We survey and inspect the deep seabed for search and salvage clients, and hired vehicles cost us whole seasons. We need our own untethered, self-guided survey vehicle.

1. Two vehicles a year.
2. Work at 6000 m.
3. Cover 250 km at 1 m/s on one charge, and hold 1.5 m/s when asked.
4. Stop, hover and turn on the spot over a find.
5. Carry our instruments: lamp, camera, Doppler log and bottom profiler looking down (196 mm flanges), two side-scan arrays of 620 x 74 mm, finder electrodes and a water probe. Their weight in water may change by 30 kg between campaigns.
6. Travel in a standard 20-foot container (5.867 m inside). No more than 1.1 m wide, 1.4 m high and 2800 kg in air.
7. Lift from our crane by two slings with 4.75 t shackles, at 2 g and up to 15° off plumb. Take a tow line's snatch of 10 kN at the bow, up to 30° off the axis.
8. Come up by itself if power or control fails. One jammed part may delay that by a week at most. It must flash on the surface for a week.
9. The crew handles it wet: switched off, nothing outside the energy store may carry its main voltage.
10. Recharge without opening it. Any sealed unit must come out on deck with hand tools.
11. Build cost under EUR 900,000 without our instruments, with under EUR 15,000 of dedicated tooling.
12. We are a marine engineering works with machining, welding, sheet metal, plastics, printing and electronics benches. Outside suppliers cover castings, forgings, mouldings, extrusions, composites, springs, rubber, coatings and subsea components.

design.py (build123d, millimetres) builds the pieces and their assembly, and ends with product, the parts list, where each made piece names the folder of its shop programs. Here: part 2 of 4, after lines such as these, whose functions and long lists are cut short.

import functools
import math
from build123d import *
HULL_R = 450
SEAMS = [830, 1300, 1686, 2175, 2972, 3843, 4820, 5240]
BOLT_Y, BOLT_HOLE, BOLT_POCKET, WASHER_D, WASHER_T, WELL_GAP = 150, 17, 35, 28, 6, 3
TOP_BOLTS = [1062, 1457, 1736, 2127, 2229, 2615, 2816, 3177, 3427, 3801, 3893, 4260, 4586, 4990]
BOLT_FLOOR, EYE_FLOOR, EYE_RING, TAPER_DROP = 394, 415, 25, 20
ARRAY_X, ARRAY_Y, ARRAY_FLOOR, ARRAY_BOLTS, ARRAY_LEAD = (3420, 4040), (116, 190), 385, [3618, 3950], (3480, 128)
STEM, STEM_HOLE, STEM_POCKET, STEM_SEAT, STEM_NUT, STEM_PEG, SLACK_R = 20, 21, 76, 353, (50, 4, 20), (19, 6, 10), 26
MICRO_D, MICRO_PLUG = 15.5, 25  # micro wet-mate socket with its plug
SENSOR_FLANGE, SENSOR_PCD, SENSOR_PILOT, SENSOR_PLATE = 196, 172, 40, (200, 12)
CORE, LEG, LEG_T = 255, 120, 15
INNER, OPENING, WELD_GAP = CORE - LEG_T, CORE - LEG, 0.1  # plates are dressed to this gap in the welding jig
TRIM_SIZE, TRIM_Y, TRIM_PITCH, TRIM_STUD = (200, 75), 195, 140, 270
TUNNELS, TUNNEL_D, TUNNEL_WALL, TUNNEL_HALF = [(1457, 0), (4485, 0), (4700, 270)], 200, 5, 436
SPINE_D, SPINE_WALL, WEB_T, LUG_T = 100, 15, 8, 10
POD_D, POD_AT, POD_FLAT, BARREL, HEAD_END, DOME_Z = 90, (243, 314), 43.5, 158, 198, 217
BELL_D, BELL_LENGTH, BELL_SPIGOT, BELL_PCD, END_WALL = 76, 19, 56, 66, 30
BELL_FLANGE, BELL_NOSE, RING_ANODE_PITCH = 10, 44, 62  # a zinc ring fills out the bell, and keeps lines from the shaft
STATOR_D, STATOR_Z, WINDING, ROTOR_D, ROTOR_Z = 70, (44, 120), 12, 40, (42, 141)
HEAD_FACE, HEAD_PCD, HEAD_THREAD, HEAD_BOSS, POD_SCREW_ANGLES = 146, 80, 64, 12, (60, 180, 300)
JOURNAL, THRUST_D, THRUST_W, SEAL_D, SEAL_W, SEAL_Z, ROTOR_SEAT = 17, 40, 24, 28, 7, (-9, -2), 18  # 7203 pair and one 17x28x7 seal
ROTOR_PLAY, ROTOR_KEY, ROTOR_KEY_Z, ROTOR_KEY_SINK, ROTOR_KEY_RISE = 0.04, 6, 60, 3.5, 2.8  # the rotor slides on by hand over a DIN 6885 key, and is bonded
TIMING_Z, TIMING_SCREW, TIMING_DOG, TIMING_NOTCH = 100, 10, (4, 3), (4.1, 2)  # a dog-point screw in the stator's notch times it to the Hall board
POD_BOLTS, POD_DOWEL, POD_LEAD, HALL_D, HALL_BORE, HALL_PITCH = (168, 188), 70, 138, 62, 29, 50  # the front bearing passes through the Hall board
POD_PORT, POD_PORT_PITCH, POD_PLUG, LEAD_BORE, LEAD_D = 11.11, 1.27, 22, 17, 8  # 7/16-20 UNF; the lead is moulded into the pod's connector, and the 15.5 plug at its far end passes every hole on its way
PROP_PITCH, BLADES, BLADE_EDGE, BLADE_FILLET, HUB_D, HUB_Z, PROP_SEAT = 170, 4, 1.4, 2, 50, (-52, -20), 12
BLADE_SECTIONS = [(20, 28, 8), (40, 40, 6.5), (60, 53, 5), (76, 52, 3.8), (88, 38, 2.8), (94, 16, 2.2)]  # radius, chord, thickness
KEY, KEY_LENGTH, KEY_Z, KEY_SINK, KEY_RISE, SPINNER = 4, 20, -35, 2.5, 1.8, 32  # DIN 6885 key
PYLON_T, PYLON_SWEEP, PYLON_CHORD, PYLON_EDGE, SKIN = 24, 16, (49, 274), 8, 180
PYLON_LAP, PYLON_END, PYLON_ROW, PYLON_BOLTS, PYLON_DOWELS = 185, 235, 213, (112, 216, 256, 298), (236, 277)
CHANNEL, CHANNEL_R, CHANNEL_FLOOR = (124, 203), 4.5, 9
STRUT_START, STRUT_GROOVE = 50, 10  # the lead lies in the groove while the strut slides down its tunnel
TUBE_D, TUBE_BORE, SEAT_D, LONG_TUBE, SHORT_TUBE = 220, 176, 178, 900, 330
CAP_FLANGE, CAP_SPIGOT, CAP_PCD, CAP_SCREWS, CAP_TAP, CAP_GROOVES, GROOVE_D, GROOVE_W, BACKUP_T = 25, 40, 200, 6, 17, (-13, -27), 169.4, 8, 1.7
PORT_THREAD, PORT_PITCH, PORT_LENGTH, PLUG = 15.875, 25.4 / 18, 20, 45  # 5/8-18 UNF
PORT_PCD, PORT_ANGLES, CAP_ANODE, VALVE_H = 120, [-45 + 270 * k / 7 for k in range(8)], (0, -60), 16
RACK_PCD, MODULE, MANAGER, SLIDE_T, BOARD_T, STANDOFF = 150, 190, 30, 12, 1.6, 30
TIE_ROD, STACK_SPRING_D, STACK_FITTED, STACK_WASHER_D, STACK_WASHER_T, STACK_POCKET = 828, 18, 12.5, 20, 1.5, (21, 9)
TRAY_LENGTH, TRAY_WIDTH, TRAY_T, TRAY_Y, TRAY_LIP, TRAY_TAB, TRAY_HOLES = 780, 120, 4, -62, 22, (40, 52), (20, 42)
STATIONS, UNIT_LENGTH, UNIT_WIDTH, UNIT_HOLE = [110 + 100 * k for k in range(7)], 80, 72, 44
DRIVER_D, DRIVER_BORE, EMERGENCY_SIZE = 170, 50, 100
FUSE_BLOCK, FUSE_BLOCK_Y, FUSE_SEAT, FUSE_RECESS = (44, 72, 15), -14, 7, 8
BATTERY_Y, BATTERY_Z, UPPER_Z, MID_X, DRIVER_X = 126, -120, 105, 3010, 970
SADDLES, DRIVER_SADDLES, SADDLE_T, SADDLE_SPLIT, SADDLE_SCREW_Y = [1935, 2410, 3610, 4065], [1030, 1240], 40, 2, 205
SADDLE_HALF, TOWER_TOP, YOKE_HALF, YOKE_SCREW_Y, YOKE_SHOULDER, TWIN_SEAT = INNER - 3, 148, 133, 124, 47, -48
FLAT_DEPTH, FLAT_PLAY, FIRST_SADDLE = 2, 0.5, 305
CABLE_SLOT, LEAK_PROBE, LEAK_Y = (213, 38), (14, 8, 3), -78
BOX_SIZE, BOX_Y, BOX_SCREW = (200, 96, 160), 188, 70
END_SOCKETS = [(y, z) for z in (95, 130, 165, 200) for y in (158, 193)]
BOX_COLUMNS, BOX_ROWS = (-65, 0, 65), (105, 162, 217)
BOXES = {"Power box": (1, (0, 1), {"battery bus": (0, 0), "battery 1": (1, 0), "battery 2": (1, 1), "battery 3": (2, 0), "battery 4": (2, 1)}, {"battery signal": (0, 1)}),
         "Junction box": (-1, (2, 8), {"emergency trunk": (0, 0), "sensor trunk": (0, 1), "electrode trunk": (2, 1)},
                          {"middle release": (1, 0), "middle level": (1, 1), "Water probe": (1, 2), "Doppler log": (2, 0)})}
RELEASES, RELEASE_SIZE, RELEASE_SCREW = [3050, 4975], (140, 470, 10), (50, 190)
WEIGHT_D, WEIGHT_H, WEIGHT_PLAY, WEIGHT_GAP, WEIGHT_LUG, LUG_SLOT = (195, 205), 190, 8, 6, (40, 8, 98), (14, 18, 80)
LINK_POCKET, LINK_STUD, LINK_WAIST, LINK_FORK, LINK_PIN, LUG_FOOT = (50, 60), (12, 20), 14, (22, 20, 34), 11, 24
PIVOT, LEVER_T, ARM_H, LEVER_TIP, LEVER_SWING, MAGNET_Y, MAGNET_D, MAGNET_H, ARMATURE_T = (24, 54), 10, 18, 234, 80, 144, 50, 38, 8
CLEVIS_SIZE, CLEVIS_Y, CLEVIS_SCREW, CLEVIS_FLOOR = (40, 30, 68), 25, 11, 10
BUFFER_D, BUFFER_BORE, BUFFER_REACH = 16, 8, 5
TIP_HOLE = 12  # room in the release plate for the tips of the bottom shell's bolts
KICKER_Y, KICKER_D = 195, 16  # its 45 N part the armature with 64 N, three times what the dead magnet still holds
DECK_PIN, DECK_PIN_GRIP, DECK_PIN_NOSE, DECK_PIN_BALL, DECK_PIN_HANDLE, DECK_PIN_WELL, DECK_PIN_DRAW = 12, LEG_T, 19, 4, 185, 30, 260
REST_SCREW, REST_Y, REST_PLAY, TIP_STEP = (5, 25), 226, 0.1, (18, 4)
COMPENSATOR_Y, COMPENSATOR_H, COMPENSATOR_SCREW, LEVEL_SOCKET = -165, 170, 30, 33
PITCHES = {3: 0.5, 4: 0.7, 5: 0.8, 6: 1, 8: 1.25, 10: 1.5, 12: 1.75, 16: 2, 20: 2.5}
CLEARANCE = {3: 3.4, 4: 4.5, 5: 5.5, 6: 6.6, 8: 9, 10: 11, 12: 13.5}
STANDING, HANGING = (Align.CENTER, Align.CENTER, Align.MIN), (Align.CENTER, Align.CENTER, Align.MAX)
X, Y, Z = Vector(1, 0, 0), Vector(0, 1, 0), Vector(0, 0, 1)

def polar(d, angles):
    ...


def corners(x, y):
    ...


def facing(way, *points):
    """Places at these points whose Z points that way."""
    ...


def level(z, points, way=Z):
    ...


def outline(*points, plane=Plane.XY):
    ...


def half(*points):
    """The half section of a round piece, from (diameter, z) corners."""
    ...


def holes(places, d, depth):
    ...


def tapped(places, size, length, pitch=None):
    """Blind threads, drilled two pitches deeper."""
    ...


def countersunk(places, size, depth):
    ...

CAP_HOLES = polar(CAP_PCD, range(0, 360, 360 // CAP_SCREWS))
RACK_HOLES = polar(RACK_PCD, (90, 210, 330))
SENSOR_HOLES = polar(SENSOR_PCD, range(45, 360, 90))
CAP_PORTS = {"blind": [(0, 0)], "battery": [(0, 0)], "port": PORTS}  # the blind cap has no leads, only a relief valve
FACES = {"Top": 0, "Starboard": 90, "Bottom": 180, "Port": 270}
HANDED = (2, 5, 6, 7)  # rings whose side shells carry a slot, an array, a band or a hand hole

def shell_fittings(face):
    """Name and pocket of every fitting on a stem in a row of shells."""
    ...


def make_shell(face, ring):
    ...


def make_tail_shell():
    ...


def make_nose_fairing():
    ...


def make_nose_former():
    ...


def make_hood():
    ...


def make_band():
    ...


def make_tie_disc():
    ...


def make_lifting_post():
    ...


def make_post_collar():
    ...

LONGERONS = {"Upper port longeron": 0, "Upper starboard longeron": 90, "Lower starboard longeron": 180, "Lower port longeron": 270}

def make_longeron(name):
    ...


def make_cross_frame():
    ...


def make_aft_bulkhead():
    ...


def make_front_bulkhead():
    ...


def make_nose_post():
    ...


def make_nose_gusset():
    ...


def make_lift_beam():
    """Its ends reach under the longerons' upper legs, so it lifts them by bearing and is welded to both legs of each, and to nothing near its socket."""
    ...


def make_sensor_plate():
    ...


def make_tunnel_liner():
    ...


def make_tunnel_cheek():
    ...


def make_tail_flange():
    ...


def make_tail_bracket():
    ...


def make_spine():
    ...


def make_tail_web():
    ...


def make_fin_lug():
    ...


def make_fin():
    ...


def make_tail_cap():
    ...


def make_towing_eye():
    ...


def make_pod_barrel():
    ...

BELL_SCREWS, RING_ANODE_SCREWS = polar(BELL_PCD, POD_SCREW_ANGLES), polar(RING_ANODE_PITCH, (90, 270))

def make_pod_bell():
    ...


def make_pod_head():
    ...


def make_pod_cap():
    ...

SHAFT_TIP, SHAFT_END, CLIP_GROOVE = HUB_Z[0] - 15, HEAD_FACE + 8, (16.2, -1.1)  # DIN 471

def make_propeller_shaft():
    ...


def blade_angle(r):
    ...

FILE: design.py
def propeller_blank(hand):
    """Hub and blades about the hub's middle; hand is 1 or -1."""
    with BuildPart() as blade:
        for r, chord, thickness in BLADE_SECTIONS:
            with BuildSketch(Plane.YZ.offset(r).rotated((hand * blade_angle(r), 0, 0))):
                with BuildLine():
                    for side in (1, -1):
                        ThreePointArc((side * chord / 2, side * BLADE_EDGE / 2), (0, side * thickness / 2), (-side * chord / 2, side * BLADE_EDGE / 2))
                        Line((side * chord / 2, side * BLADE_EDGE / 2), (side * chord / 2, -side * BLADE_EDGE / 2))
                make_face()
        loft()
    with BuildPart() as blank:
        Cylinder(HUB_D / 2, HUB_Z[1] - HUB_Z[0])
        with PolarLocations(0, BLADES, 45):
            add(blade.part)
        fillet(blank.edges(Select.NEW), BLADE_FILLET)
    return blank.part


def make_propeller(hand):
    with BuildPart() as propeller:
        add(propeller_blank(hand))
        Hole(PROP_SEAT / 2)
        Box(PROP_SEAT / 2 + KEY_RISE, KEY, HUB_D, align=(Align.MIN, Align.CENTER, Align.CENTER), mode=Mode.SUBTRACT)
    return propeller.part


SPANNER_HOLES = facing(X, (HUB_D / 2 - 3, 0, 3.5)) + facing(-X, (3 - HUB_D / 2, 0, 3.5))
SPINNER_LOCK = facing(Y, (0, HUB_D / 2 - 3, 4.5))  # a set screw keeps the nut on when the thrust reverses


def make_spinner():
    with BuildPart() as spinner:
        revolve(half((0, 0), (HUB_D - 6, 0), (HUB_D - 6, 7), (10, SPINNER), (0, SPINNER)), Axis.Z)
        tapped(facing(-Z, (0, 0, 0)), 10, 18)
        holes(SPANNER_HOLES, 4, 6)
        holes(SPINNER_LOCK, 4, HUB_D / 2 - 6)
    return spinner.part


def pylon_edge(x, k):
    """Station of the trailing (0) or leading (1) edge at that distance from the shaft."""
    return PYLON_CHORD[k] + (x - POD_FLAT) * math.tan(math.radians(PYLON_SWEEP))


def pylon_sketch():
    nose, clear = 24, POD_D / 2 + 1.5
    with BuildSketch(Plane.XZ) as sketch:
        with BuildLine():
            Polyline((POD_FLAT, pylon_edge(POD_FLAT, 0)), (PYLON_END, pylon_edge(PYLON_END, 0)), (PYLON_END, pylon_edge(PYLON_LAP, 1)), (PYLON_LAP, pylon_edge(PYLON_LAP, 1)),
                     (nose, pylon_edge(nose, 1)), (nose, DOME_Z), (POD_FLAT, DOME_Z), close=True)
        make_face()
        with Locations((0, DOME_Z)):
            Circle(clear, mode=Mode.SUBTRACT)
        with Locations((clear - 6.5, HEAD_END + 3)):
            Circle(6.5, mode=Mode.SUBTRACT)
            Rectangle(13, DOME_Z - HEAD_END - 3, align=(Align.CENTER, Align.MIN), mode=Mode.SUBTRACT)
    return sketch.sketch


def mount_holes(length):
    """What a pylon or strut has toward the pod: two bolts, the bore for its connector and lead, and a dowel."""
    holes(facing(-X, *[(POD_FLAT, 0, z) for z in POD_BOLTS]), CLEARANCE[8], length)
    holes(facing(-X, (POD_FLAT, 0, POD_LEAD)), LEAD_BORE, length)
    holes(facing(-X, (POD_FLAT, 0, POD_DOWEL)), 6, 8)


def make_pylon():
    sweep = math.radians(PYLON_SWEEP)
    with BuildPart() as pylon:
        with BuildSketch(Plane(origin=(POD_FLAT, 0, sum(PYLON_CHORD) / 2), x_dir=Y, z_dir=(math.cos(sweep), 0, math.sin(sweep)))):
            RectangleRounded(PYLON_T, (PYLON_CHORD[1] - PYLON_CHORD[0]) * math.cos(sweep) - 0.02, PYLON_EDGE)
        extrude(amount=PYLON_END, both=True)
        extrude(pylon_sketch(), PYLON_T, both=True, mode=Mode.INTERSECT)
        with Locations((PYLON_LAP, WEB_T / 2, 0)):
            Box(PYLON_END, PYLON_T, 2 * HEAD_END, align=(Align.MIN, Align.MAX, Align.MIN), mode=Mode.SUBTRACT)
        with BuildSketch(Plane.XZ.offset(-CHANNEL_FLOOR)):
            with Locations((PYLON_LAP, CHANNEL[0])):
                RectangleRounded(PYLON_END, CHANNEL[1] - CHANNEL[0], CHANNEL_R, align=Align.MIN)
        extrude(amount=PYLON_T, mode=Mode.SUBTRACT)
        mount_holes(PYLON_LAP - POD_FLAT)
        countersunk(facing(Y, *[(PYLON_ROW, PYLON_T / 2, z) for z in PYLON_BOLTS]), 8, PYLON_T)
        holes(facing(Y, *[(PYLON_ROW, PYLON_T / 2, z) for z in PYLON_DOWELS]), 6, PYLON_T)
    return pylon.part


def make_tunnel_strut():
    with BuildPart() as strut:
        with BuildSketch(Plane.YZ.offset(POD_FLAT)):
            with Locations((0, (STRUT_START + HEAD_END) / 2)):
                RectangleRounded(PYLON_T, HEAD_END - STRUT_START, 4)
        extrude(amount=TUNNEL_D)
        Cylinder(TUNNEL_D / 2, 4 * HEAD_END, mode=Mode.INTERSECT)
        mount_holes(TUNNEL_D)
        with Locations((TUNNEL_D / 2, 0, STRUT_START)):
            Box(2 * STRUT_GROOVE, STRUT_GROOVE, POD_LEAD - STRUT_START, align=STANDING, mode=Mode.SUBTRACT)
    return strut.part


def make_hall_board():
    with BuildPart() as board:
        Cylinder(HALL_D / 2, BOARD_T, align=STANDING)
        holes([Pos(0, 0, BOARD_T)], HALL_BORE, BOARD_T)
        holes(level(BOARD_T, polar(HALL_PITCH, (90, 270))), 3.2, BOARD_T)
    return board.part


# ---- Pressure housings, racks and saddles

def tube_flats(length):
    """Where the flats for the two saddles begin and end; the rack's cap lies at the tube's upper end."""
    first, others = ((FIRST_SADDLE, [FIRST_SADDLE + b - a for a, b in (SADDLES[:2], SADDLES[2:])]) if length == LONG_TUBE
                     else (DRIVER_SADDLES[0] - DRIVER_X, [DRIVER_SADDLES[1] - DRIVER_X]))
    reach = (SADDLE_T + FLAT_PLAY) / 2
    return [(length - first - reach, length - first + reach), (length - max(others) - reach - 2, length - min(others) + reach + 2)]


def make_housing_tube(length):
    mouth = [(TUBE_BORE, CAP_SPIGOT + 5), (SEAT_D, CAP_SPIGOT + 5), (SEAT_D, 4), (SEAT_D + 2.6, 0), (TUBE_D, 0)]
    with BuildPart() as tube:
        revolve(half(*mouth, *[(d, length - z) for d, z in mouth[::-1]]), Axis.Z)
        tapped(level(length, CAP_HOLES) + level(0, CAP_HOLES, -Z), 6, CAP_TAP)
        for low, high in tube_flats(length):
            with Locations((0, FLAT_DEPTH - TUBE_D / 2, low)):
                Box(TUBE_D, 2 * FLAT_DEPTH, high - low, align=(Align.CENTER, Align.MAX, Align.MIN), mode=Mode.SUBTRACT)
    return tube.part


def make_housing_cap(kind):
    """kind: "blind", "battery" or "port"."""
    spigot, thick = SEAT_D - 0.1, CAP_FLANGE + CAP_SPIGOT
    grooves = [p for z in CAP_GROOVES[::-1] for p in ((spigot, z - GROOVE_W / 2), (GROOVE_D, z - GROOVE_W / 2), (GROOVE_D, z + GROOVE_W / 2), (spigot, z + GROOVE_W / 2))]
    with BuildPart() as cap:
        revolve(half((0, -CAP_SPIGOT), (spigot - 1.6, -CAP_SPIGOT), (spigot, 0.8 - CAP_SPIGOT), *grooves, (spigot, 0), (TUBE_D, 0), (TUBE_D, CAP_FLANGE - 1), (TUBE_D - 2, CAP_FLANGE), (0, CAP_FLANGE)), Axis.Z)
        holes(level(CAP_FLANGE, CAP_HOLES), CLEARANCE[6], CAP_FLANGE)
        ports = level(CAP_FLANGE, CAP_PORTS[kind])
        holes(ports, 14.5, thick)
        holes(ports, PORT_THREAD, PORT_LENGTH + 3)
        if kind == "blind":
            tapped(level(CAP_FLANGE, [CAP_ANODE]), 8, 16)
        if kind == "battery":
            tapped(level(-CAP_SPIGOT, RACK_HOLES, -Z), 8, 14)
        if kind == "port":
            tapped(level(-CAP_SPIGOT, RACK_HOLES, -Z), 4, 8)
            tapped(level(-CAP_SPIGOT, [(0, TRAY_Y + z) for z in TRAY_HOLES], -Z), 6, 11)
    return cap.part


def make_slide_disc():
    with BuildPart() as slide:
        Cylinder(TUBE_BORE / 2 - 0.5, SLIDE_T, align=STANDING)
        holes(level(SLIDE_T, RACK_HOLES), CLEARANCE[8], SLIDE_T)
        holes(level(0, RACK_HOLES, -Z), *STACK_POCKET)
        holes(level(SLIDE_T, [(0, TRAY_Y + z) for z in TRAY_HOLES]), 6, SLIDE_T)
    return slide.part


TRAY_TAPS = [(x, side * UNIT_HOLE) for x in STATIONS[:-1] for side in (1, -1)] + [(STATIONS[-1] + x, y) for x, y in corners(UNIT_HOLE, UNIT_HOLE)]
TRAY_END = 4 * TRAY_T


def make_tray():
    with BuildPart() as tray:
        for plane, width, height, length in ((Plane.YZ.offset(TRAY_LENGTH / 2), TRAY_WIDTH, TRAY_LIP, TRAY_LENGTH - 2 * TRAY_END),
                                             (Plane.XZ.shift_origin((TRAY_LENGTH / 2, 0, 0)), TRAY_LENGTH, TRAY_TAB[1], TRAY_TAB[0])):
            with BuildSketch(plane):
                RectangleRounded(width, 3 * height, 2 * TRAY_T, align=(Align.CENTER, Align.MIN))
                with Locations((0, TRAY_T)):
                    RectangleRounded(width - 2 * TRAY_T, 3 * height, TRAY_T, align=(Align.CENTER, Align.MIN), mode=Mode.SUBTRACT)
                Rectangle(width, height, align=(Align.CENTER, Align.MIN), mode=Mode.INTERSECT)
            extrude(amount=length / 2, both=True)
        holes(facing(X, *[(TRAY_LENGTH, 0, z) for z in TRAY_HOLES]), CLEARANCE[6], TRAY_LENGTH)
        holes(level(TRAY_T, TRAY_TAPS), 4, TRAY_T)
    return tray.part


def make_driver_board():
    with BuildPart() as board:
        Cylinder(DRIVER_D / 2, BOARD_T, align=STANDING)
        holes([Pos(0, 0, BOARD_T)], DRIVER_BORE, BOARD_T)
        holes(level(BOARD_T, RACK_HOLES), 4.3, BOARD_T)
    return board.part


def make_emergency_board():
    with BuildPart() as board:
        Box(EMERGENCY_SIZE, EMERGENCY_SIZE, BOARD_T, align=STANDING)
        holes(level(BOARD_T, corners(UNIT_HOLE, UNIT_HOLE)), 4.3, BOARD_T)
    return board.part


def saddle_body(low, high, half_width, seats):
    """A plate across the hull (X to port, Y up) with half-round seats for housings, each with a land at its bottom."""
    with BuildSketch() as sketch:
        with Locations((0, low)):
            Rectangle(2 * half_width, high - low, align=(Align.CENTER, Align.MIN))
        with BuildSketch(mode=Mode.SUBTRACT):
            for x, y in seats:
                with BuildLine():
                    land, = polar(TUBE_D, [-math.degrees(math.asin(1 - 2 * FLAT_DEPTH / TUBE_D))])
                    ThreePointArc((x + land[0], y + land[1]), (x, y + TUBE_D / 2), (x - land[0], y + land[1]))
                    Line((x - land[0], y + land[1]), (x + land[0], y + land[1]))
                make_face()
    return sketch.sketch


TWIN = [(BATTERY_Y, BATTERY_Z), (-BATTERY_Y, BATTERY_Z)]
SADDLE_FEET = facing(-Y, (SADDLE_SCREW_Y, -INNER, 0), (-SADDLE_SCREW_Y, -INNER, 0))


def yoke_holes(y):
    return facing(Y, (YOKE_SCREW_Y, y, 0), (-YOKE_SCREW_Y, y, 0))


def make_lower_saddle():
    with BuildPart() as saddle:
        extrude(saddle_body(-INNER, BATTERY_Z - SADDLE_SPLIT, SADDLE_HALF, TWIN), SADDLE_T / 2, both=True)
        tapped(SADDLE_FEET, 10, 24)
        tapped(facing(Y, (0, BATTERY_Z - SADDLE_SPLIT, 0)), 12, 34)
    return saddle.part


def make_middle_saddle():
    with BuildPart() as saddle:
        extrude(saddle_body(BATTERY_Z + SADDLE_SPLIT, TOWER_TOP, SADDLE_HALF, TWIN + [(0, UPPER_Z)]), SADDLE_T / 2, both=True)
        with BuildSketch():
            with Locations((0, UPPER_Z - SADDLE_SPLIT)):
                Rectangle(2 * (YOKE_HALF + 20), 2 * TOWER_TOP, align=(Align.CENTER, Align.MIN))
            with Locations(*[(side * (YOKE_HALF + 7 + CABLE_SLOT[0]) / 2, CABLE_SLOT[1]) for side in (1, -1)]):
                RectangleRounded(CABLE_SLOT[0] - YOKE_HALF - 7, 2 * TOWER_TOP, 7, align=(Align.CENTER, Align.MIN))  # open slots: the harness lifts out
        extrude(amount=SADDLE_T, both=True, mode=Mode.SUBTRACT)
        tapped(yoke_holes(UPPER_Z - SADDLE_SPLIT), 8, 24)
        holes(facing(Y, (0, 0, 0)), CLEARANCE[12], -BATTERY_Z)
        holes(facing(Y, (0, 0, 0)), 25, -TWIN_SEAT)
    return saddle.part


def make_driver_saddle():
    with BuildPart() as saddle:
        extrude(saddle_body(-INNER, -SADDLE_SPLIT, SADDLE_HALF - 9, [(0, 0)]), SADDLE_T / 2, both=True)
        holes(level(SADDLE_T / 2, [(0, -175)]), 80, SADDLE_T)
        tapped(SADDLE_FEET, 10, 24)
        tapped(yoke_holes(-SADDLE_SPLIT), 8, 24)
    return saddle.part


YOKE_TOP = CORE - UPPER_Z


def make_yoke():
    with BuildPart() as yoke:
        extrude(outline(*[(side * x, y) for side in (1, -1) for x, y in ((YOKE_HALF, SADDLE_SPLIT), (YOKE_HALF, YOKE_SHOULDER), (YOKE_HALF - 24, YOKE_SHOULDER), (YOKE_HALF - 24, 100), (60, YOKE_TOP))[::side]]),
                SADDLE_T / 2, both=True)
        fillet([e for e in yoke.edges().filter_by(Axis.Z) if abs(e.center().Y - YOKE_SHOULDER) < 1 and abs(e.center().X) < YOKE_HALF - 1], 6.5)
        holes([Pos(0, 0, SADDLE_T / 2)], TUBE_D, SADDLE_T)
        holes(yoke_holes(YOKE_SHOULDER), CLEARANCE[8], YOKE_SHOULDER)
        tapped(facing(Y, (0, YOKE_TOP, 0)), 10, 30)
    return yoke.part


# ---- Ballast release

RELEASE_SUNK = {6: [(CLEVIS_SCREW, CLEVIS_Y), (-CLEVIS_SCREW, CLEVIS_Y), (0, MAGNET_Y), (COMPENSATOR_SCREW, COMPENSATOR_Y), (-COMPENSATOR_SCREW, COMPENSATOR_Y)]}
TIP_HOLES = [(TOP_BOLTS[-1] - RELEASES[-1], y) for y in (BOLT_Y, -BOLT_Y)]


def make_release_plate():
    with BuildPart() as plate:
        with BuildSketch():
            RectangleRounded(*RELEASE_SIZE[:2], 10)
            RectangleRounded(WEIGHT_LUG[0] + 6, WEIGHT_LUG[1] + 4, 2, mode=Mode.SUBTRACT)
        extrude(amount=-RELEASE_SIZE[2])
        holes(level(0, corners(*RELEASE_SCREW)), 8, RELEASE_SIZE[2])
        holes([Pos(0, KICKER_Y, 0)], KICKER_D, RELEASE_SIZE[2])
        holes(level(0, TIP_HOLES), TIP_HOLE, RELEASE_SIZE[2])
        countersunk(level(-RELEASE_SIZE[2], RELEASE_SUNK[6], -Z), 6, RELEASE_SIZE[2])
    return plate.part


TOE, ARM_UNDER, ARM_END = LUG_SLOT[2] - WEIGHT_GAP - RELEASE_SIZE[2] - PIVOT[1], MAGNET_H + ARMATURE_T - PIVOT[1], MAGNET_Y - PIVOT[0]
TOE_TIP, TOE_HEEL = (-30, 0), (-10, ARM_UNDER - 4)  # the toe's sloping underside
TOE_FACE = Plane(origin=TOE_TIP, x_dir=Vector(TOE_HEEL) - Vector(TOE_TIP), z_dir=Z).location
BUFFER = tuple((Pos(*PIVOT) * Rot(0, 0, LEVER_SWING) * TOE_FACE * Pos(BUFFER_REACH, -BUFFER_D / 2)).position)[:2]
CLEVIS_PINS = facing(X, *[(CLEVIS_SIZE[0] / 2, *at) for at in (PIVOT, BUFFER)])
REST_HOLE = facing(-Y, (REST_Y - PIVOT[0], ARM_UNDER, LEVER_T / 2))


def clevis_slot():
    with BuildSketch(Plane.XZ) as sketch:
        with Locations((0, CLEVIS_FLOOR + CLEVIS_SIZE[2])):
            SlotOverall(2 * CLEVIS_SIZE[2], LEVER_T + 0.6, rotation=90)
    return sketch.sketch


def make_clevis():
    with BuildPart() as clevis:
        with Locations((0, CLEVIS_Y, 0)):
            Box(*CLEVIS_SIZE, align=STANDING)
        extrude(clevis_slot(), 2 * CLEVIS_SIZE[1], both=True, mode=Mode.SUBTRACT)
        holes(CLEVIS_PINS, 8, CLEVIS_SIZE[0])
        tapped(level(0, RELEASE_SUNK[6][:2], -Z), 6, 12)
    return clevis.part


def make_release_lever():
    tip, top, (length, depth) = LEVER_TIP - PIVOT[0], ARM_UNDER + ARM_H, TIP_STEP
    with BuildPart() as lever:
        extrude(outline((TOE_TIP[0], TOE), TOE_TIP, TOE_HEEL, (20, TOE_HEEL[1]), (40, ARM_UNDER), (tip, ARM_UNDER), (tip, top - depth), (tip - length, top - depth), (tip - length - depth, top),
                        (40, top), (20, TOE)), LEVER_T, dir=Z)
        holes([Pos(0, 0, LEVER_T)], 8.1, LEVER_T)
        holes(facing(Y, (ARM_END, ARM_UNDER + ARM_H, LEVER_T / 2)), CLEARANCE[4], ARM_H)
        holes(REST_HOLE, REST_SCREW[0], ARM_H)
    return lever.part


def make_drop_weight():
    with BuildPart() as weight:
        Cone(WEIGHT_D[1] / 2, WEIGHT_D[0] / 2, WEIGHT_H, align=HANGING)
        holes([Pos()], *LINK_POCKET)
        tapped([Pos(0, 0, -LINK_POCKET[1])], LINK_STUD[0], LINK_STUD[1] + 3)
    return weight.part


def make_weight_lug():
    with BuildPart() as lug:
        with BuildSketch() as sketch:
            with Locations((0, -LUG_FOOT)):
                Rectangle(WEIGHT_LUG[0], WEIGHT_LUG[2] + LUG_FOOT, align=(Align.CENTER, Align.MIN))
            chamfer(sketch.vertices().group_by(Axis.Y)[-1], 8)
            with Locations((0, LUG_SLOT[1])):
                RectangleRounded(LUG_SLOT[0], LUG_SLOT[2] - LUG_SLOT[1], 1.5, align=(Align.CENTER, Align.MIN), mode=Mode.SUBTRACT)
        extrude(amount=WEIGHT_LUG[1])
        holes([Pos(0, -LINK_PIN, WEIGHT_LUG[1])], CLEARANCE[8], WEIGHT_LUG[1])
    return lug.part


# ---- Bought parts

def make_round(*points):
    with BuildPart() as part:
        revolve(half(*points), Axis.Z)
    return part.part


def make_ring(bore, outside, low, high):
    return make_round((bore, low), (outside, low), (outside, high), (bore, high))


def make_stepped(*steps):
    """Cylinders (diameter, from, to); a fourth size rounds the top edge."""
    with BuildPart() as part:
        for d, low, high, *radius in steps:
            with Locations((0, 0, low)):
                Cylinder(d / 2, high - low, align=STANDING)
            if radius:
                fillet(part.edges().group_by(Axis.Z)[-1], radius[0])
    return part.part


def socket(size, top):
    with BuildSketch(Plane.XY.offset(top)) as sketch:
        RegularPolygon(0.38 * size, 6, major_radius=False)
    return sketch.sketch


def make_cap_screw(size, length, washer_d=0, seat=0):
    head = {4: 7, 6: 10, 8: 13, 10: 16, 12: 18}[size]
    with BuildPart() as screw:
        add(make_stepped((size, seat - length, 0), *[(washer_d, 0, seat)] * bool(seat), (head, seat, seat + size, size / 12)))
        extrude(socket(size, seat + size), -0.55 * size, mode=Mode.SUBTRACT)
    return screw.part


def make_shoulder_screw():
    with BuildPart() as screw:
        add(make_stepped((6, -CLEVIS_SIZE[0] - 11, -CLEVIS_SIZE[0]), (7.97, -CLEVIS_SIZE[0], 0), (13, 0, 5.5, 0.5)))
        extrude(socket(5.3, 5.5), -3.3, mode=Mode.SUBTRACT)
    return screw.part


def make_flat_screw(size, length):
    with BuildPart() as screw:
        revolve(half((0, 0), (2.24 * size, 0), (size, -0.62 * size), (size, -length), (0, -length)), Axis.Z)
        extrude(socket(0.8 * size, 0), -0.4 * size, mode=Mode.SUBTRACT)
    return screw.part


def make_pan_screw(size, length, head, height):
    with BuildPart() as screw:
        add(make_stepped((size, -length, 0), (head, 0, height, 0.6 * height)))
        extrude(socket(0.7 * size, height), -0.6 * height, mode=Mode.SUBTRACT)
    return screw.part


def make_hexagon(flats, height, bore, stud=0):
    with BuildPart() as nut:
        with BuildSketch():
            RegularPolygon(flats / 2, 6, major_radius=False)
        extrude(amount=height)
        holes([Pos(0, 0, height)], bore, 8 if stud else height)
        if stud:
            Cylinder(bore / 2, stud, align=HANGING)
    return nut.part


def make_lock_nut(size, flats, height, overall):
    with BuildPart() as nut:
        add(make_hexagon(flats, height, size))
        add(make_round((size, height), (0.94 * flats, height), (0.8 * flats, overall), (size, overall)))
    return nut.part


def make_eye_bolt(length):
    with BuildPart() as eye:
        add(make_stepped((10, -length, 0), (WASHER_D, 0, EYE_RING - 13)))
        with Locations((0, 0, EYE_RING)):
            Torus(13.5, 4.5, rotation=(0, 90, 0))
    return eye.part


def make_o_ring(bore, cord):
    with BuildPart() as ring:
        Torus((bore + cord) / 2, cord / 2)
    return ring.part


def make_circlip(bore, outside, thickness, gap):
    with BuildPart() as clip:
        add(make_ring(bore, outside, 0, thickness))
        Box(outside, gap, 3 * thickness, align=(Align.MIN, Align.CENTER, Align.CENTER), mode=Mode.SUBTRACT)
    return clip.part


def make_key(width):
    with BuildPart() as key:
        with BuildSketch():
            SlotOverall(KEY_LENGTH, width)
        extrude(amount=width)
    return key.part


def make_stator():
    (low, high), bore, coil = STATOR_Z, ROTOR_D + 1.2, STATOR_D - 5
    with BuildPart() as stator:
        add(make_round((bore, low), (bore + 4, low), (bore + 4, low - WINDING), (coil, low - WINDING), (coil, low), (STATOR_D - 0.05, low),
                       (STATOR_D - 0.05, high), (coil, high), (coil, high + WINDING), (bore + 4, high + WINDING), (bore + 4, high), (bore, high)))
        with Locations((STATOR_D / 2, 0, low)):
            Box(2 * TIMING_NOTCH[1], TIMING_NOTCH[0], high - low, align=STANDING, mode=Mode.SUBTRACT)
    return stator.part


def make_rotor():
    with BuildPart() as rotor:
        add(make_ring(ROTOR_SEAT + ROTOR_PLAY, ROTOR_D, *ROTOR_Z))
        Box(ROTOR_SEAT / 2 + ROTOR_KEY_RISE, ROTOR_KEY, ROTOR_Z[1], align=(Align.MIN, Align.CENTER, Align.MIN), mode=Mode.SUBTRACT)
    return rotor.part


def make_timing_screw():
    shoulder = TIMING_DOG[1] - TIMING_SCREW
    with BuildPart() as screw:
        add(make_stepped((TIMING_DOG[0], -TIMING_SCREW, shoulder), (6, shoulder, 0)))
        extrude(socket(4, 0), -3.5, mode=Mode.SUBTRACT)
    return screw.part


def plug_steps(sleeve=27, boot=17):
    """A bulkhead socket with its locking sleeve and plug."""
    return (18, 0, 14), (sleeve, 14, 34), (boot, 34, PLUG, 3)


def make_connector(*plug):
    with BuildPart() as connector:
        add(make_stepped((PORT_THREAD, -PORT_LENGTH, 0), *plug_steps(*plug)))
        with BuildSketch():
            RegularPolygon(12.5, 6, major_radius=False)
        extrude(amount=10)
    return connector.part


def make_relief_valve():
    with BuildPart() as valve:
        add(make_stepped((PORT_THREAD, -PORT_LENGTH, 0), (22, 0, VALVE_H, 2)))
        with BuildSketch():
            RegularPolygon(12.5, 6, major_radius=False)
        extrude(amount=10)
    return valve.part


def make_battery_module():
    with BuildPart() as module:
        add(make_stepped((TUBE_BORE - 4, -MODULE, 0, 3)))
        holes(level(0, RACK_HOLES), CLEARANCE[8], MODULE)
    return module.part


MANAGER_FLAT, MANAGER_RECESS = LEAK_Y + 12, 15

def make_battery_manager():
    with BuildPart() as manager:
        add(make_stepped((TUBE_BORE - 4, -MANAGER, 0, 3)))
        split(bisect_by=Plane.ZX.offset(MANAGER_FLAT), keep=Keep.TOP)
        holes(level(0, RACK_HOLES), CLEARANCE[8], MANAGER)
        holes([Pos()], 50, MANAGER_RECESS)
    return manager.part


def make_pod_connector():
    with BuildPart() as connector:
        add(make_hexagon(14, 8, 1))
        add(make_stepped((POD_PORT, -8, 0), (13, 0, POD_PLUG, 2)))
    return connector.part


def make_ring_anode():
    thick = BELL_LENGTH - BELL_FLANGE
    with BuildPart() as anode:
        add(make_ring(BELL_NOSE + 0.5, BELL_D, 0, thick))
        countersunk(level(thick, RING_ANODE_SCREWS), 4, thick)
    return anode.part


def make_oil_plug():
    with BuildPart() as plug:
        add(make_stepped((8, -8, 0)))
        extrude(socket(5.3, 0), -4, mode=Mode.SUBTRACT)
    return plug.part


def make_split_grommet(hole, wall):
    with BuildPart() as grommet:
        add(make_drilled([(hole + 0.2, -wall, 0), (hole + 6, 0, 2, 0.8)], [Pos(0, 0, 2)], LEAD_D + 0.2, wall + 2))
        Box(hole, 0.3, 4 * wall, align=(Align.MIN, Align.CENTER, Align.CENTER), mode=Mode.SUBTRACT)
    return grommet.part


def make_stem_nut():
    washer, thick, height = STEM_NUT
    with BuildPart() as nut:
        add(make_hexagon(30, thick + height, STEM))
        add(make_ring(STEM, washer, 0, thick))
    return nut.part


def make_deck_pin():
    tip, shank, end, balls = -DECK_PIN_GRIP - DECK_PIN_NOSE, DECK_PIN - 0.05, DECK_PIN_HANDLE, -DECK_PIN_GRIP - DECK_PIN_BALL / 2
    with BuildPart() as pin:
        add(make_round((0, tip), (shank - 2, tip), (shank, tip + 1), (shank, 0), (16, 0), (16, end - 16), (26, end - 12), (26, end - 4), (10, end - 4), (10, end), (0, end)))
        holes(facing(X, (shank / 2, 0, balls)) + facing(-X, (-shank / 2, 0, balls)), DECK_PIN_BALL + 0.2, DECK_PIN_BALL / 2)
        with Locations(*[(side * (shank - DECK_PIN_BALL - 0.2) / 2, 0, balls) for side in (1, -1)]):
            Sphere(DECK_PIN_BALL / 2, rotation=(0, 90, 0))
    return pin.part


def make_corrodible_link():
    """Its origin lies in the weight's top face."""
    floor, fork = -LINK_POCKET[1], -LINK_FORK[2]
    with BuildPart() as link:
        add(make_stepped((LINK_STUD[0], floor - LINK_STUD[1], floor), (24, floor, floor + 6), (LINK_WAIST, floor + 6, fork)))
        Box(*LINK_FORK, align=HANGING)
        Box(LINK_FORK[0], WEIGHT_LUG[1], LUG_FOOT, align=HANGING, mode=Mode.SUBTRACT)
        holes(facing(Y, (0, LINK_FORK[1] / 2, -LINK_PIN)), CLEARANCE[8], LINK_FORK[1])
    return link.part


FUSE_SCREWS = [(0, TRAY_Y + z) for z in TRAY_HOLES]


def make_fuse_block():
    """It lies over the drive bus's port, whose two wires end in its recess."""
    with BuildPart() as block:
        with BuildSketch():
            with Locations((0, FUSE_BLOCK_Y)):
                RectangleRounded(*FUSE_BLOCK[:2], 10)
        extrude(amount=FUSE_BLOCK[2])
        holes([Pos(0, 0, FUSE_RECESS)], 16, FUSE_RECESS)
        holes(level(FUSE_BLOCK[2], FUSE_SCREWS), CLEARANCE[6], FUSE_BLOCK[2])
        holes(level(FUSE_BLOCK[2], FUSE_SCREWS), 11, FUSE_BLOCK[2] - FUSE_SEAT)
    return block.part


def make_compensator():
    shoulder = COMPENSATOR_H - 20
    with BuildPart() as compensator:
        add(make_drilled([(100, 0, shoulder, 8), (24, shoulder, COMPENSATOR_H)], level(0, COMPENSATOR_TAPS, -Z), 6, 14))
        with Locations((0, LEVEL_SOCKET, shoulder)):
            Cylinder(MICRO_D / 2, MICRO_PLUG, align=STANDING)
    return compensator.part


def make_trim_plate(thickness):
    with BuildPart() as plate:
        with BuildSketch():
            RectangleRounded(*TRIM_SIZE, 5)
        extrude(amount=thickness)
        holes(level(thickness, TRIM_STUDS), CLEARANCE[8], thickness)
    return plate.part


def make_ball_race(seat, play):
    """A ring of the 6001."""
    width, land, track, side = SHAFT_END - HEAD_FACE, 17.1 + 2 * play, 15.5 + 2 * play, 2.5 + play
    return make_round((seat, 0), (land, 0), (land, side), (track, side), (track, width - side), (land, width - side), (land, width), (seat, width))


def make_shaft_seal():
    return make_round((SEAL_D, 0), (SEAL_D, SEAL_W), (SEAL_D - 3, SEAL_W), (SEAL_D - 3, 2), (JOURNAL + 4, 2), (JOURNAL + 4, SEAL_W), (JOURNAL, SEAL_W), (JOURNAL, 0))


def make_rack_unit(height):
    with BuildPart() as unit:
        Box(UNIT_LENGTH, 2 * UNIT_HOLE + 14, 3, align=STANDING)
        Box(UNIT_LENGTH, UNIT_WIDTH, height, align=STANDING)
        holes(level(3, [(0, UNIT_HOLE), (0, -UNIT_HOLE)]), CLEARANCE[4], 3)
    return unit.part


BOX_TAPS, TRIM_STUDS = [(BOX_SCREW, 0), (-BOX_SCREW, 0)], [(TRIM_PITCH / 2, 0), (-TRIM_PITCH / 2, 0)]
COMPENSATOR_TAPS = [(COMPENSATOR_SCREW, 0), (-COMPENSATOR_SCREW, 0)]


def make_junction_box(name):
    """It hangs from its top face, with X along the hull and Y to port."""
    side, counts, large, micro = BOXES[name]
    inboard = lambda grid: facing(-Y * side, *[(BOX_COLUMNS[c], -side * BOX_SIZE[1] / 2, BOX_ROWS[r] - INNER) for c, r in grid.values()])
    ends = [facing(X * way, (way * BOX_SIZE[0] / 2, side * (y - BOX_Y), z - INNER))[0] for way, count in zip((-1, 1), counts) for y, z in END_SOCKETS[:count]]
    with BuildPart() as junction:
        Box(*BOX_SIZE, align=HANGING)
        fillet(junction.edges().filter_by(Axis.Z), 5)
        holes(level(0, BOX_TAPS), 8, 20)
        with Locations(*ends, *inboard(micro)):
            Cylinder(MICRO_D / 2, MICRO_PLUG, align=STANDING)
        with Locations(*inboard(large)):
            add(make_stepped(*plug_steps()))
    return junction.part


def make_leak_probe():
    with BuildPart() as probe:
        Box(*LEAK_PROBE, align=HANGING)
    return probe.part


def make_drilled(steps, places, d, depth):
    with BuildPart() as part:
        add(make_stepped(*steps))
        holes(places, d, depth)
    return part.part


def make_sensor(d):
    length = HULL_R - CORE - 8
    with BuildPart() as sensor:
        add(make_stepped((20, -20, -4), (SENSOR_PILOT - 0.5, -4, 0), (SENSOR_FLANGE, 0, 12), (d, 12, length, 4)))
        holes(level(12, SENSOR_HOLES), CLEARANCE[8], 12)
        holes([Pos(0, 0, length)], d - 24, 4)
    return sensor.part


STEM_END = STEM_SEAT - sum(STEM_NUT[1:]) - 3
FLOORS = {name: spot[3] for face in FACES for name, spot in shell_fittings(face)}


def make_fitting(floor, *steps):
    """A fitting for a pocket with its floor at that height: its stem with socket and plug, and its peg."""
    end = STEM_END - floor
    with BuildPart() as unit:
        add(make_stepped((MICRO_D, end - MICRO_PLUG, end), (STEM, end, 0), *steps))
        with Locations((STEM_PEG[0], 0, 0)):
            Cylinder(STEM_PEG[1] / 2, STEM_PEG[2], align=HANGING)
    return unit.part


def make_water_probe():
    with BuildPart() as probe:
        add(make_fitting(FLOORS["Water probe"], (50, 0, 30)))
        with Locations(*facing(X, (0, 0, 50))):
            add(make_stepped((22, -120, -85), (56, -85, 110, 8)))
        with Locations(*facing(X, (-120, 16, 38), (-120, -16, 38))):
            Cylinder(4, 40, align=STANDING)
    return probe.part


def make_radio_antenna():
    with BuildPart() as antenna:
        add(make_fitting(FLOORS["Radio antenna"], (50, 0, 20), (30, 20, 48, 5)))
        with Locations(*facing(X, (0, 0, 34))):
            add(make_stepped((10, -250, -70), (24, -70, 70), (16, 70, 145, 6)))
        with Locations(*facing(Vector(0, -1, -0.3), (135, 0, 34))):
            Cylinder(5, 70, align=STANDING)
    return antenna.part


def make_side_scan_array(side):
    length, middle = ARRAY_X[1] - ARRAY_X[0], sum(ARRAY_X) / 2
    with BuildPart() as array:
        with BuildSketch(Plane.XY.offset(ARRAY_FLOOR)):
            with Locations((middle, side * sum(ARRAY_Y) / 2)):
                RectangleRounded(length, ARRAY_Y[1] - ARRAY_Y[0], 9)
        extrude(amount=HULL_R)
        with Locations((middle, 0, 0)):
            Cylinder(HULL_R + 2, 2 * length, rotation=(0, 90, 0), mode=Mode.INTERSECT)
        bolts = level(HULL_R, [(x, side * BOLT_Y) for x in ARRAY_BOLTS])
        holes(bolts, BOLT_HOLE, HULL_R)
        holes(bolts, BOLT_POCKET, HULL_R - BOLT_FLOOR)
        with Locations((ARRAY_LEAD[0], side * ARRAY_LEAD[1], ARRAY_FLOOR)):
            Cylinder(MICRO_D / 2, MICRO_PLUG, align=HANGING)
    return array.part


# ---- Parts list

ORANGE, PALE, GREY, OIL = "#f7a008", "#e4e8de", "#b4b8ae", "#c8b060 plastic"
ALUMINIUM, PLATE, STAINLESS, ACETAL = "aluminium 6061-T6", "aluminium 5052-H32", "stainless steel 316", "acetal (POM)"
HOUSING, TITANIUM, ANODISED = "aluminium 7075-T6", "titanium grade 2", "#33362e aluminium"
FLOAT, FLOAT_STOCK = "PP", "epoxy syntactic foam, 0.57 g/cm3, rated 6000 m, crush pressure 90 MPa"


def shell_name(face, ring):
    return f"{'Side' if face in ('Starboard', 'Port') and ring not in HANDED else face} shell {ring}"


SHELLS = {shell_name(face, ring): (face, ring) for face in FACES for ring in range(1, len(SEAMS))}
# Made pieces: material, finish, function and its arguments.
MADE = {
    **{name: (FLOAT, f"{ORANGE} plastic", make_shell, *which) for name, which in SHELLS.items()},
    "Tail shell": (FLOAT, f"{ORANGE} plastic", make_tail_shell),
    "Nose fairing": ("ASA", f"{ORANGE} plastic", make_nose_fairing),
    "Nose former": (PLATE, f"{GREY} paint", make_nose_former),
    "Hood": ("PA12", "white plastic", make_hood),
    "Band": ("rubber CR", "#4d524c plastic", make_band),
    "Tie disc": (ACETAL, "white plastic", make_tie_disc),
    "Lifting post": ("alloy steel 42CrMo4", "#77684e steel", make_lifting_post),
    "Post collar": (ACETAL, "white plastic", make_post_collar),
    **{name: (ALUMINIUM, f"{GREY} paint", make_longeron, name) for name in LONGERONS},
    "Cross frame": (PLATE, f"{GREY} paint", make_cross_frame),
    "Aft bulkhead": (PLATE, f"{GREY} paint", make_aft_bulkhead),
    "Front bulkhead": (PLATE, f"{GREY} paint", make_front_bulkhead),
    "Nose post": (ALUMINIUM, f"{GREY} paint", make_nose_post),
    "Nose gusset": (PLATE, f"{GREY} paint", make_nose_gusset),
    "Lift beam": (ALUMINIUM, f"{GREY} paint", make_lift_beam),
    "Sensor plate": (PLATE, f"{GREY} paint", make_sensor_plate),
    "Tunnel liner": (ALUMINIUM, "#f08200 paint", make_tunnel_liner),
    "Tunnel cheek": (PLATE, f"{GREY} paint", make_tunnel_cheek),
    "Tail flange": (PLATE, f"{PALE} paint", make_tail_flange),
    "Tail bracket": (ALUMINIUM, f"{PALE} paint", make_tail_bracket),
    "Spine": (ALUMINIUM, f"{PALE} paint", make_spine),
    "Tail web": (PLATE, f"{PALE} paint", make_tail_web),
    "Fin lug": (PLATE, f"{PALE} paint", make_fin_lug),
    "Fin": ("phenolic laminate", f"{ORANGE} plastic", make_fin),
    "Tail cap": (ALUMINIUM, f"{PALE} paint", make_tail_cap),
    "Towing eye": (ALUMINIUM, f"{PALE} paint", make_towing_eye),
    "Pod barrel": (ALUMINIUM, f"{PALE} paint", make_pod_barrel),
    "Pod bell": (ALUMINIUM, ANODISED, make_pod_bell),
    "Pod head": (ALUMINIUM, f"{PALE} paint", make_pod_head),
    "Pod cap": (ACETAL, "#f79008 plastic", make_pod_cap),
    "Propeller shaft": (STAINLESS, "stainless steel", make_propeller_shaft),
    "Right propeller": ("phosphor bronze", "#6b6040 bronze", make_propeller, 1),
    "Left propeller": ("phosphor bronze", "#6b6040 bronze", make_propeller, -1),
    "Spinner": ("phosphor bronze", "#6b6040 bronze", make_spinner),
    "Pylon": (ALUMINIUM, f"{GREY} paint", make_pylon),
    "Tunnel strut": (ALUMINIUM, f"{GREY} paint", make_tunnel_strut),
    "Hall board": ("FR4", "green plastic", make_hall_board),
    "Long tube": (HOUSING, ANODISED, make_housing_tube, LONG_TUBE),
    "Short tube": (HOUSING, ANODISED, make_housing_tube, SHORT_TUBE),
    **{f"{kind.title()} cap": (HOUSING, ANODISED, make_housing_cap, kind) for kind in ("blind", "battery", "port")},
    "Slide disc": (ACETAL, "white plastic", make_slide_disc),
    "Tray": (PLATE, "aluminium", make_tray),
    "Driver board": ("FR4", "green plastic", make_driver_board),
    "Emergency board": ("FR4", "green plastic", make_emergency_board),
    "Lower saddle": (ALUMINIUM, ANODISED, make_lower_saddle),
    "Middle saddle": (ALUMINIUM, ANODISED, make_middle_saddle),
    "Driver saddle": (ALUMINIUM, ANODISED, make_driver_saddle),
    "Yoke": (ALUMINIUM, ANODISED, make_yoke),
    "Release plate": (PLATE, f"{GREY} paint", make_release_plate),
    "Clevis": (ALUMINIUM, ANODISED, make_clevis),
    "Release lever": (STAINLESS, "stainless steel", make_release_lever),
    "Drop weight": ("mild steel S235", "dark grey paint", make_drop_weight),
    "Weight lug": ("mild steel S235", "dark grey paint", make_weight_lug),
}


def thread(male, d, start, end, at=(0, 0), pitch=None):
    return {"male": male, "d": d, "pitch": pitch or PITCHES[d], "from": [*at, start], "to": [*at, end]}


def bought(name, shape, finish="stainless steel", grams=None, *threads, material=STAINLESS, **words):
    return dict(bought=name, finish=finish, material=material, **({"grams": grams} if grams else {}), **({"threads": list(threads)} if threads else {}), **words), shape


def cap_screw(size, length):
    return bought(f"ISO4762 M{size}x{length}", make_cap_screw(size, length))


def washer_screw(size, length, washer_d, seat, springs=" and disc springs"):
    tip = seat - length
    return bought(f"A4 socket screw M{size}x{length} with captive washer{springs}", make_cap_screw(size, length, washer_d, seat), "stainless steel", None, thread(True, size, tip + 2 * size + 12, tip))


def flat_screw(size, length):
    return bought(f"ISO10642 M{size}x{length}", make_flat_screw(size, length))


def dowel(d, length):
    return bought(f"ISO2338 {d}x{length}", make_round((0, 0), (d - 1.2, 0), (d, 0.6), (d, length - 0.6), (d - 1.2, length), (0, length)))


def o_ring(bore, cord):
    return bought(f"ORING {bore}x{cord}", make_o_ring(bore, cord), "black rubber", material="rubber NBR")


def fitting(name, text, finish, grams, *steps, shape=None):
    floor = FLOORS[name]
    return {name: bought(f"{text}, 6000 m, M20 stem with wet-mate socket and plug", shape or make_fitting(floor, *steps), finish, grams,
                         thread(True, STEM, STEM_SEAT + 10 - floor, STEM_END - floor), material=TITANIUM)}


# Units on the two trays: what is bought, height, grams.
TRAYS = {"control": {"Contactor": ("DC contactor 200 V 60 A with 24 V coil, precharge, 50 A main fuse and 5 A converter fuse", 70, 700),
                     "Charge relay": ("two-pole charge relay 200 V with 30 A fuse and blocking diode, closed by the charger's pilot", 55, 400),
                     "Converter": ("DC converter 120 V to 24 V 300 W", 30, 450), "Control computer": ("PC/104 control computer 24 V 12 W with Ethernet, CAN and RS485", 60, 600),
                     "Inertial unit": ("fibre-optic inertial unit 24 V 10 W", 72, 900), "Emergency battery": ("lithium primary pack 21.6 V 6 Ah with fuse and protection", 65, 650)},
         "payload": {"Sonar processor": ("side-scan and profiler processor 24 V 30 W", 70, 750), "Recorder": ("payload recorder 24 V 15 W", 60, 600),
                     "Modem": ("acoustic, radio and satellite modem 24 V 20 W", 55, 500), "Finder amplifier": ("electromagnetic finder amplifier 24 V 10 W", 45, 400),
                     "Compass": ("fluxgate compass 24 V 1 W", 30, 150)}}
RACK_UNITS = TRAYS["control"] | TRAYS["payload"]
# The cable on each port of a cap, in the order of PORTS, and the unit that it reaches inside.
PORT_USES = {"control": {"link": "Control computer", "drive bus": "Contactor", "charge": "Charge relay", "battery signal": "Control computer", "driver signal": "Control computer",
                         "sensor trunk": "Control computer", "Lamp": "Converter", "emergency trunk": "Emergency board", "battery bus": "Contactor"},
             "payload": {"Camera": "Recorder", "Starboard array": "Sonar processor", "electrode trunk": "Finder amplifier", "Radio antenna": "Modem", "Satellite antenna": "Modem",
                         "Acoustic transducer": "Modem", "Port array": "Sonar processor", "link": "Recorder", "Profiler": "Sonar processor"},
             "driver": dict.fromkeys(("driver signal", "starboard", "aft tunnel", "upper", "bow tunnel", "port", "side tunnel", "lower", "drive bus"), "Driver board")}
SENSOR_UNITS = {"Lamp": ("LED flash lamp 24 V 30 W", 3500), "Camera": ("survey camera 24 V 8 W", 5500), "Doppler log": ("Doppler log 300 kHz 24 V 10 W", 8500),
                "Profiler": ("sub-bottom profiler transducer", 9000)}
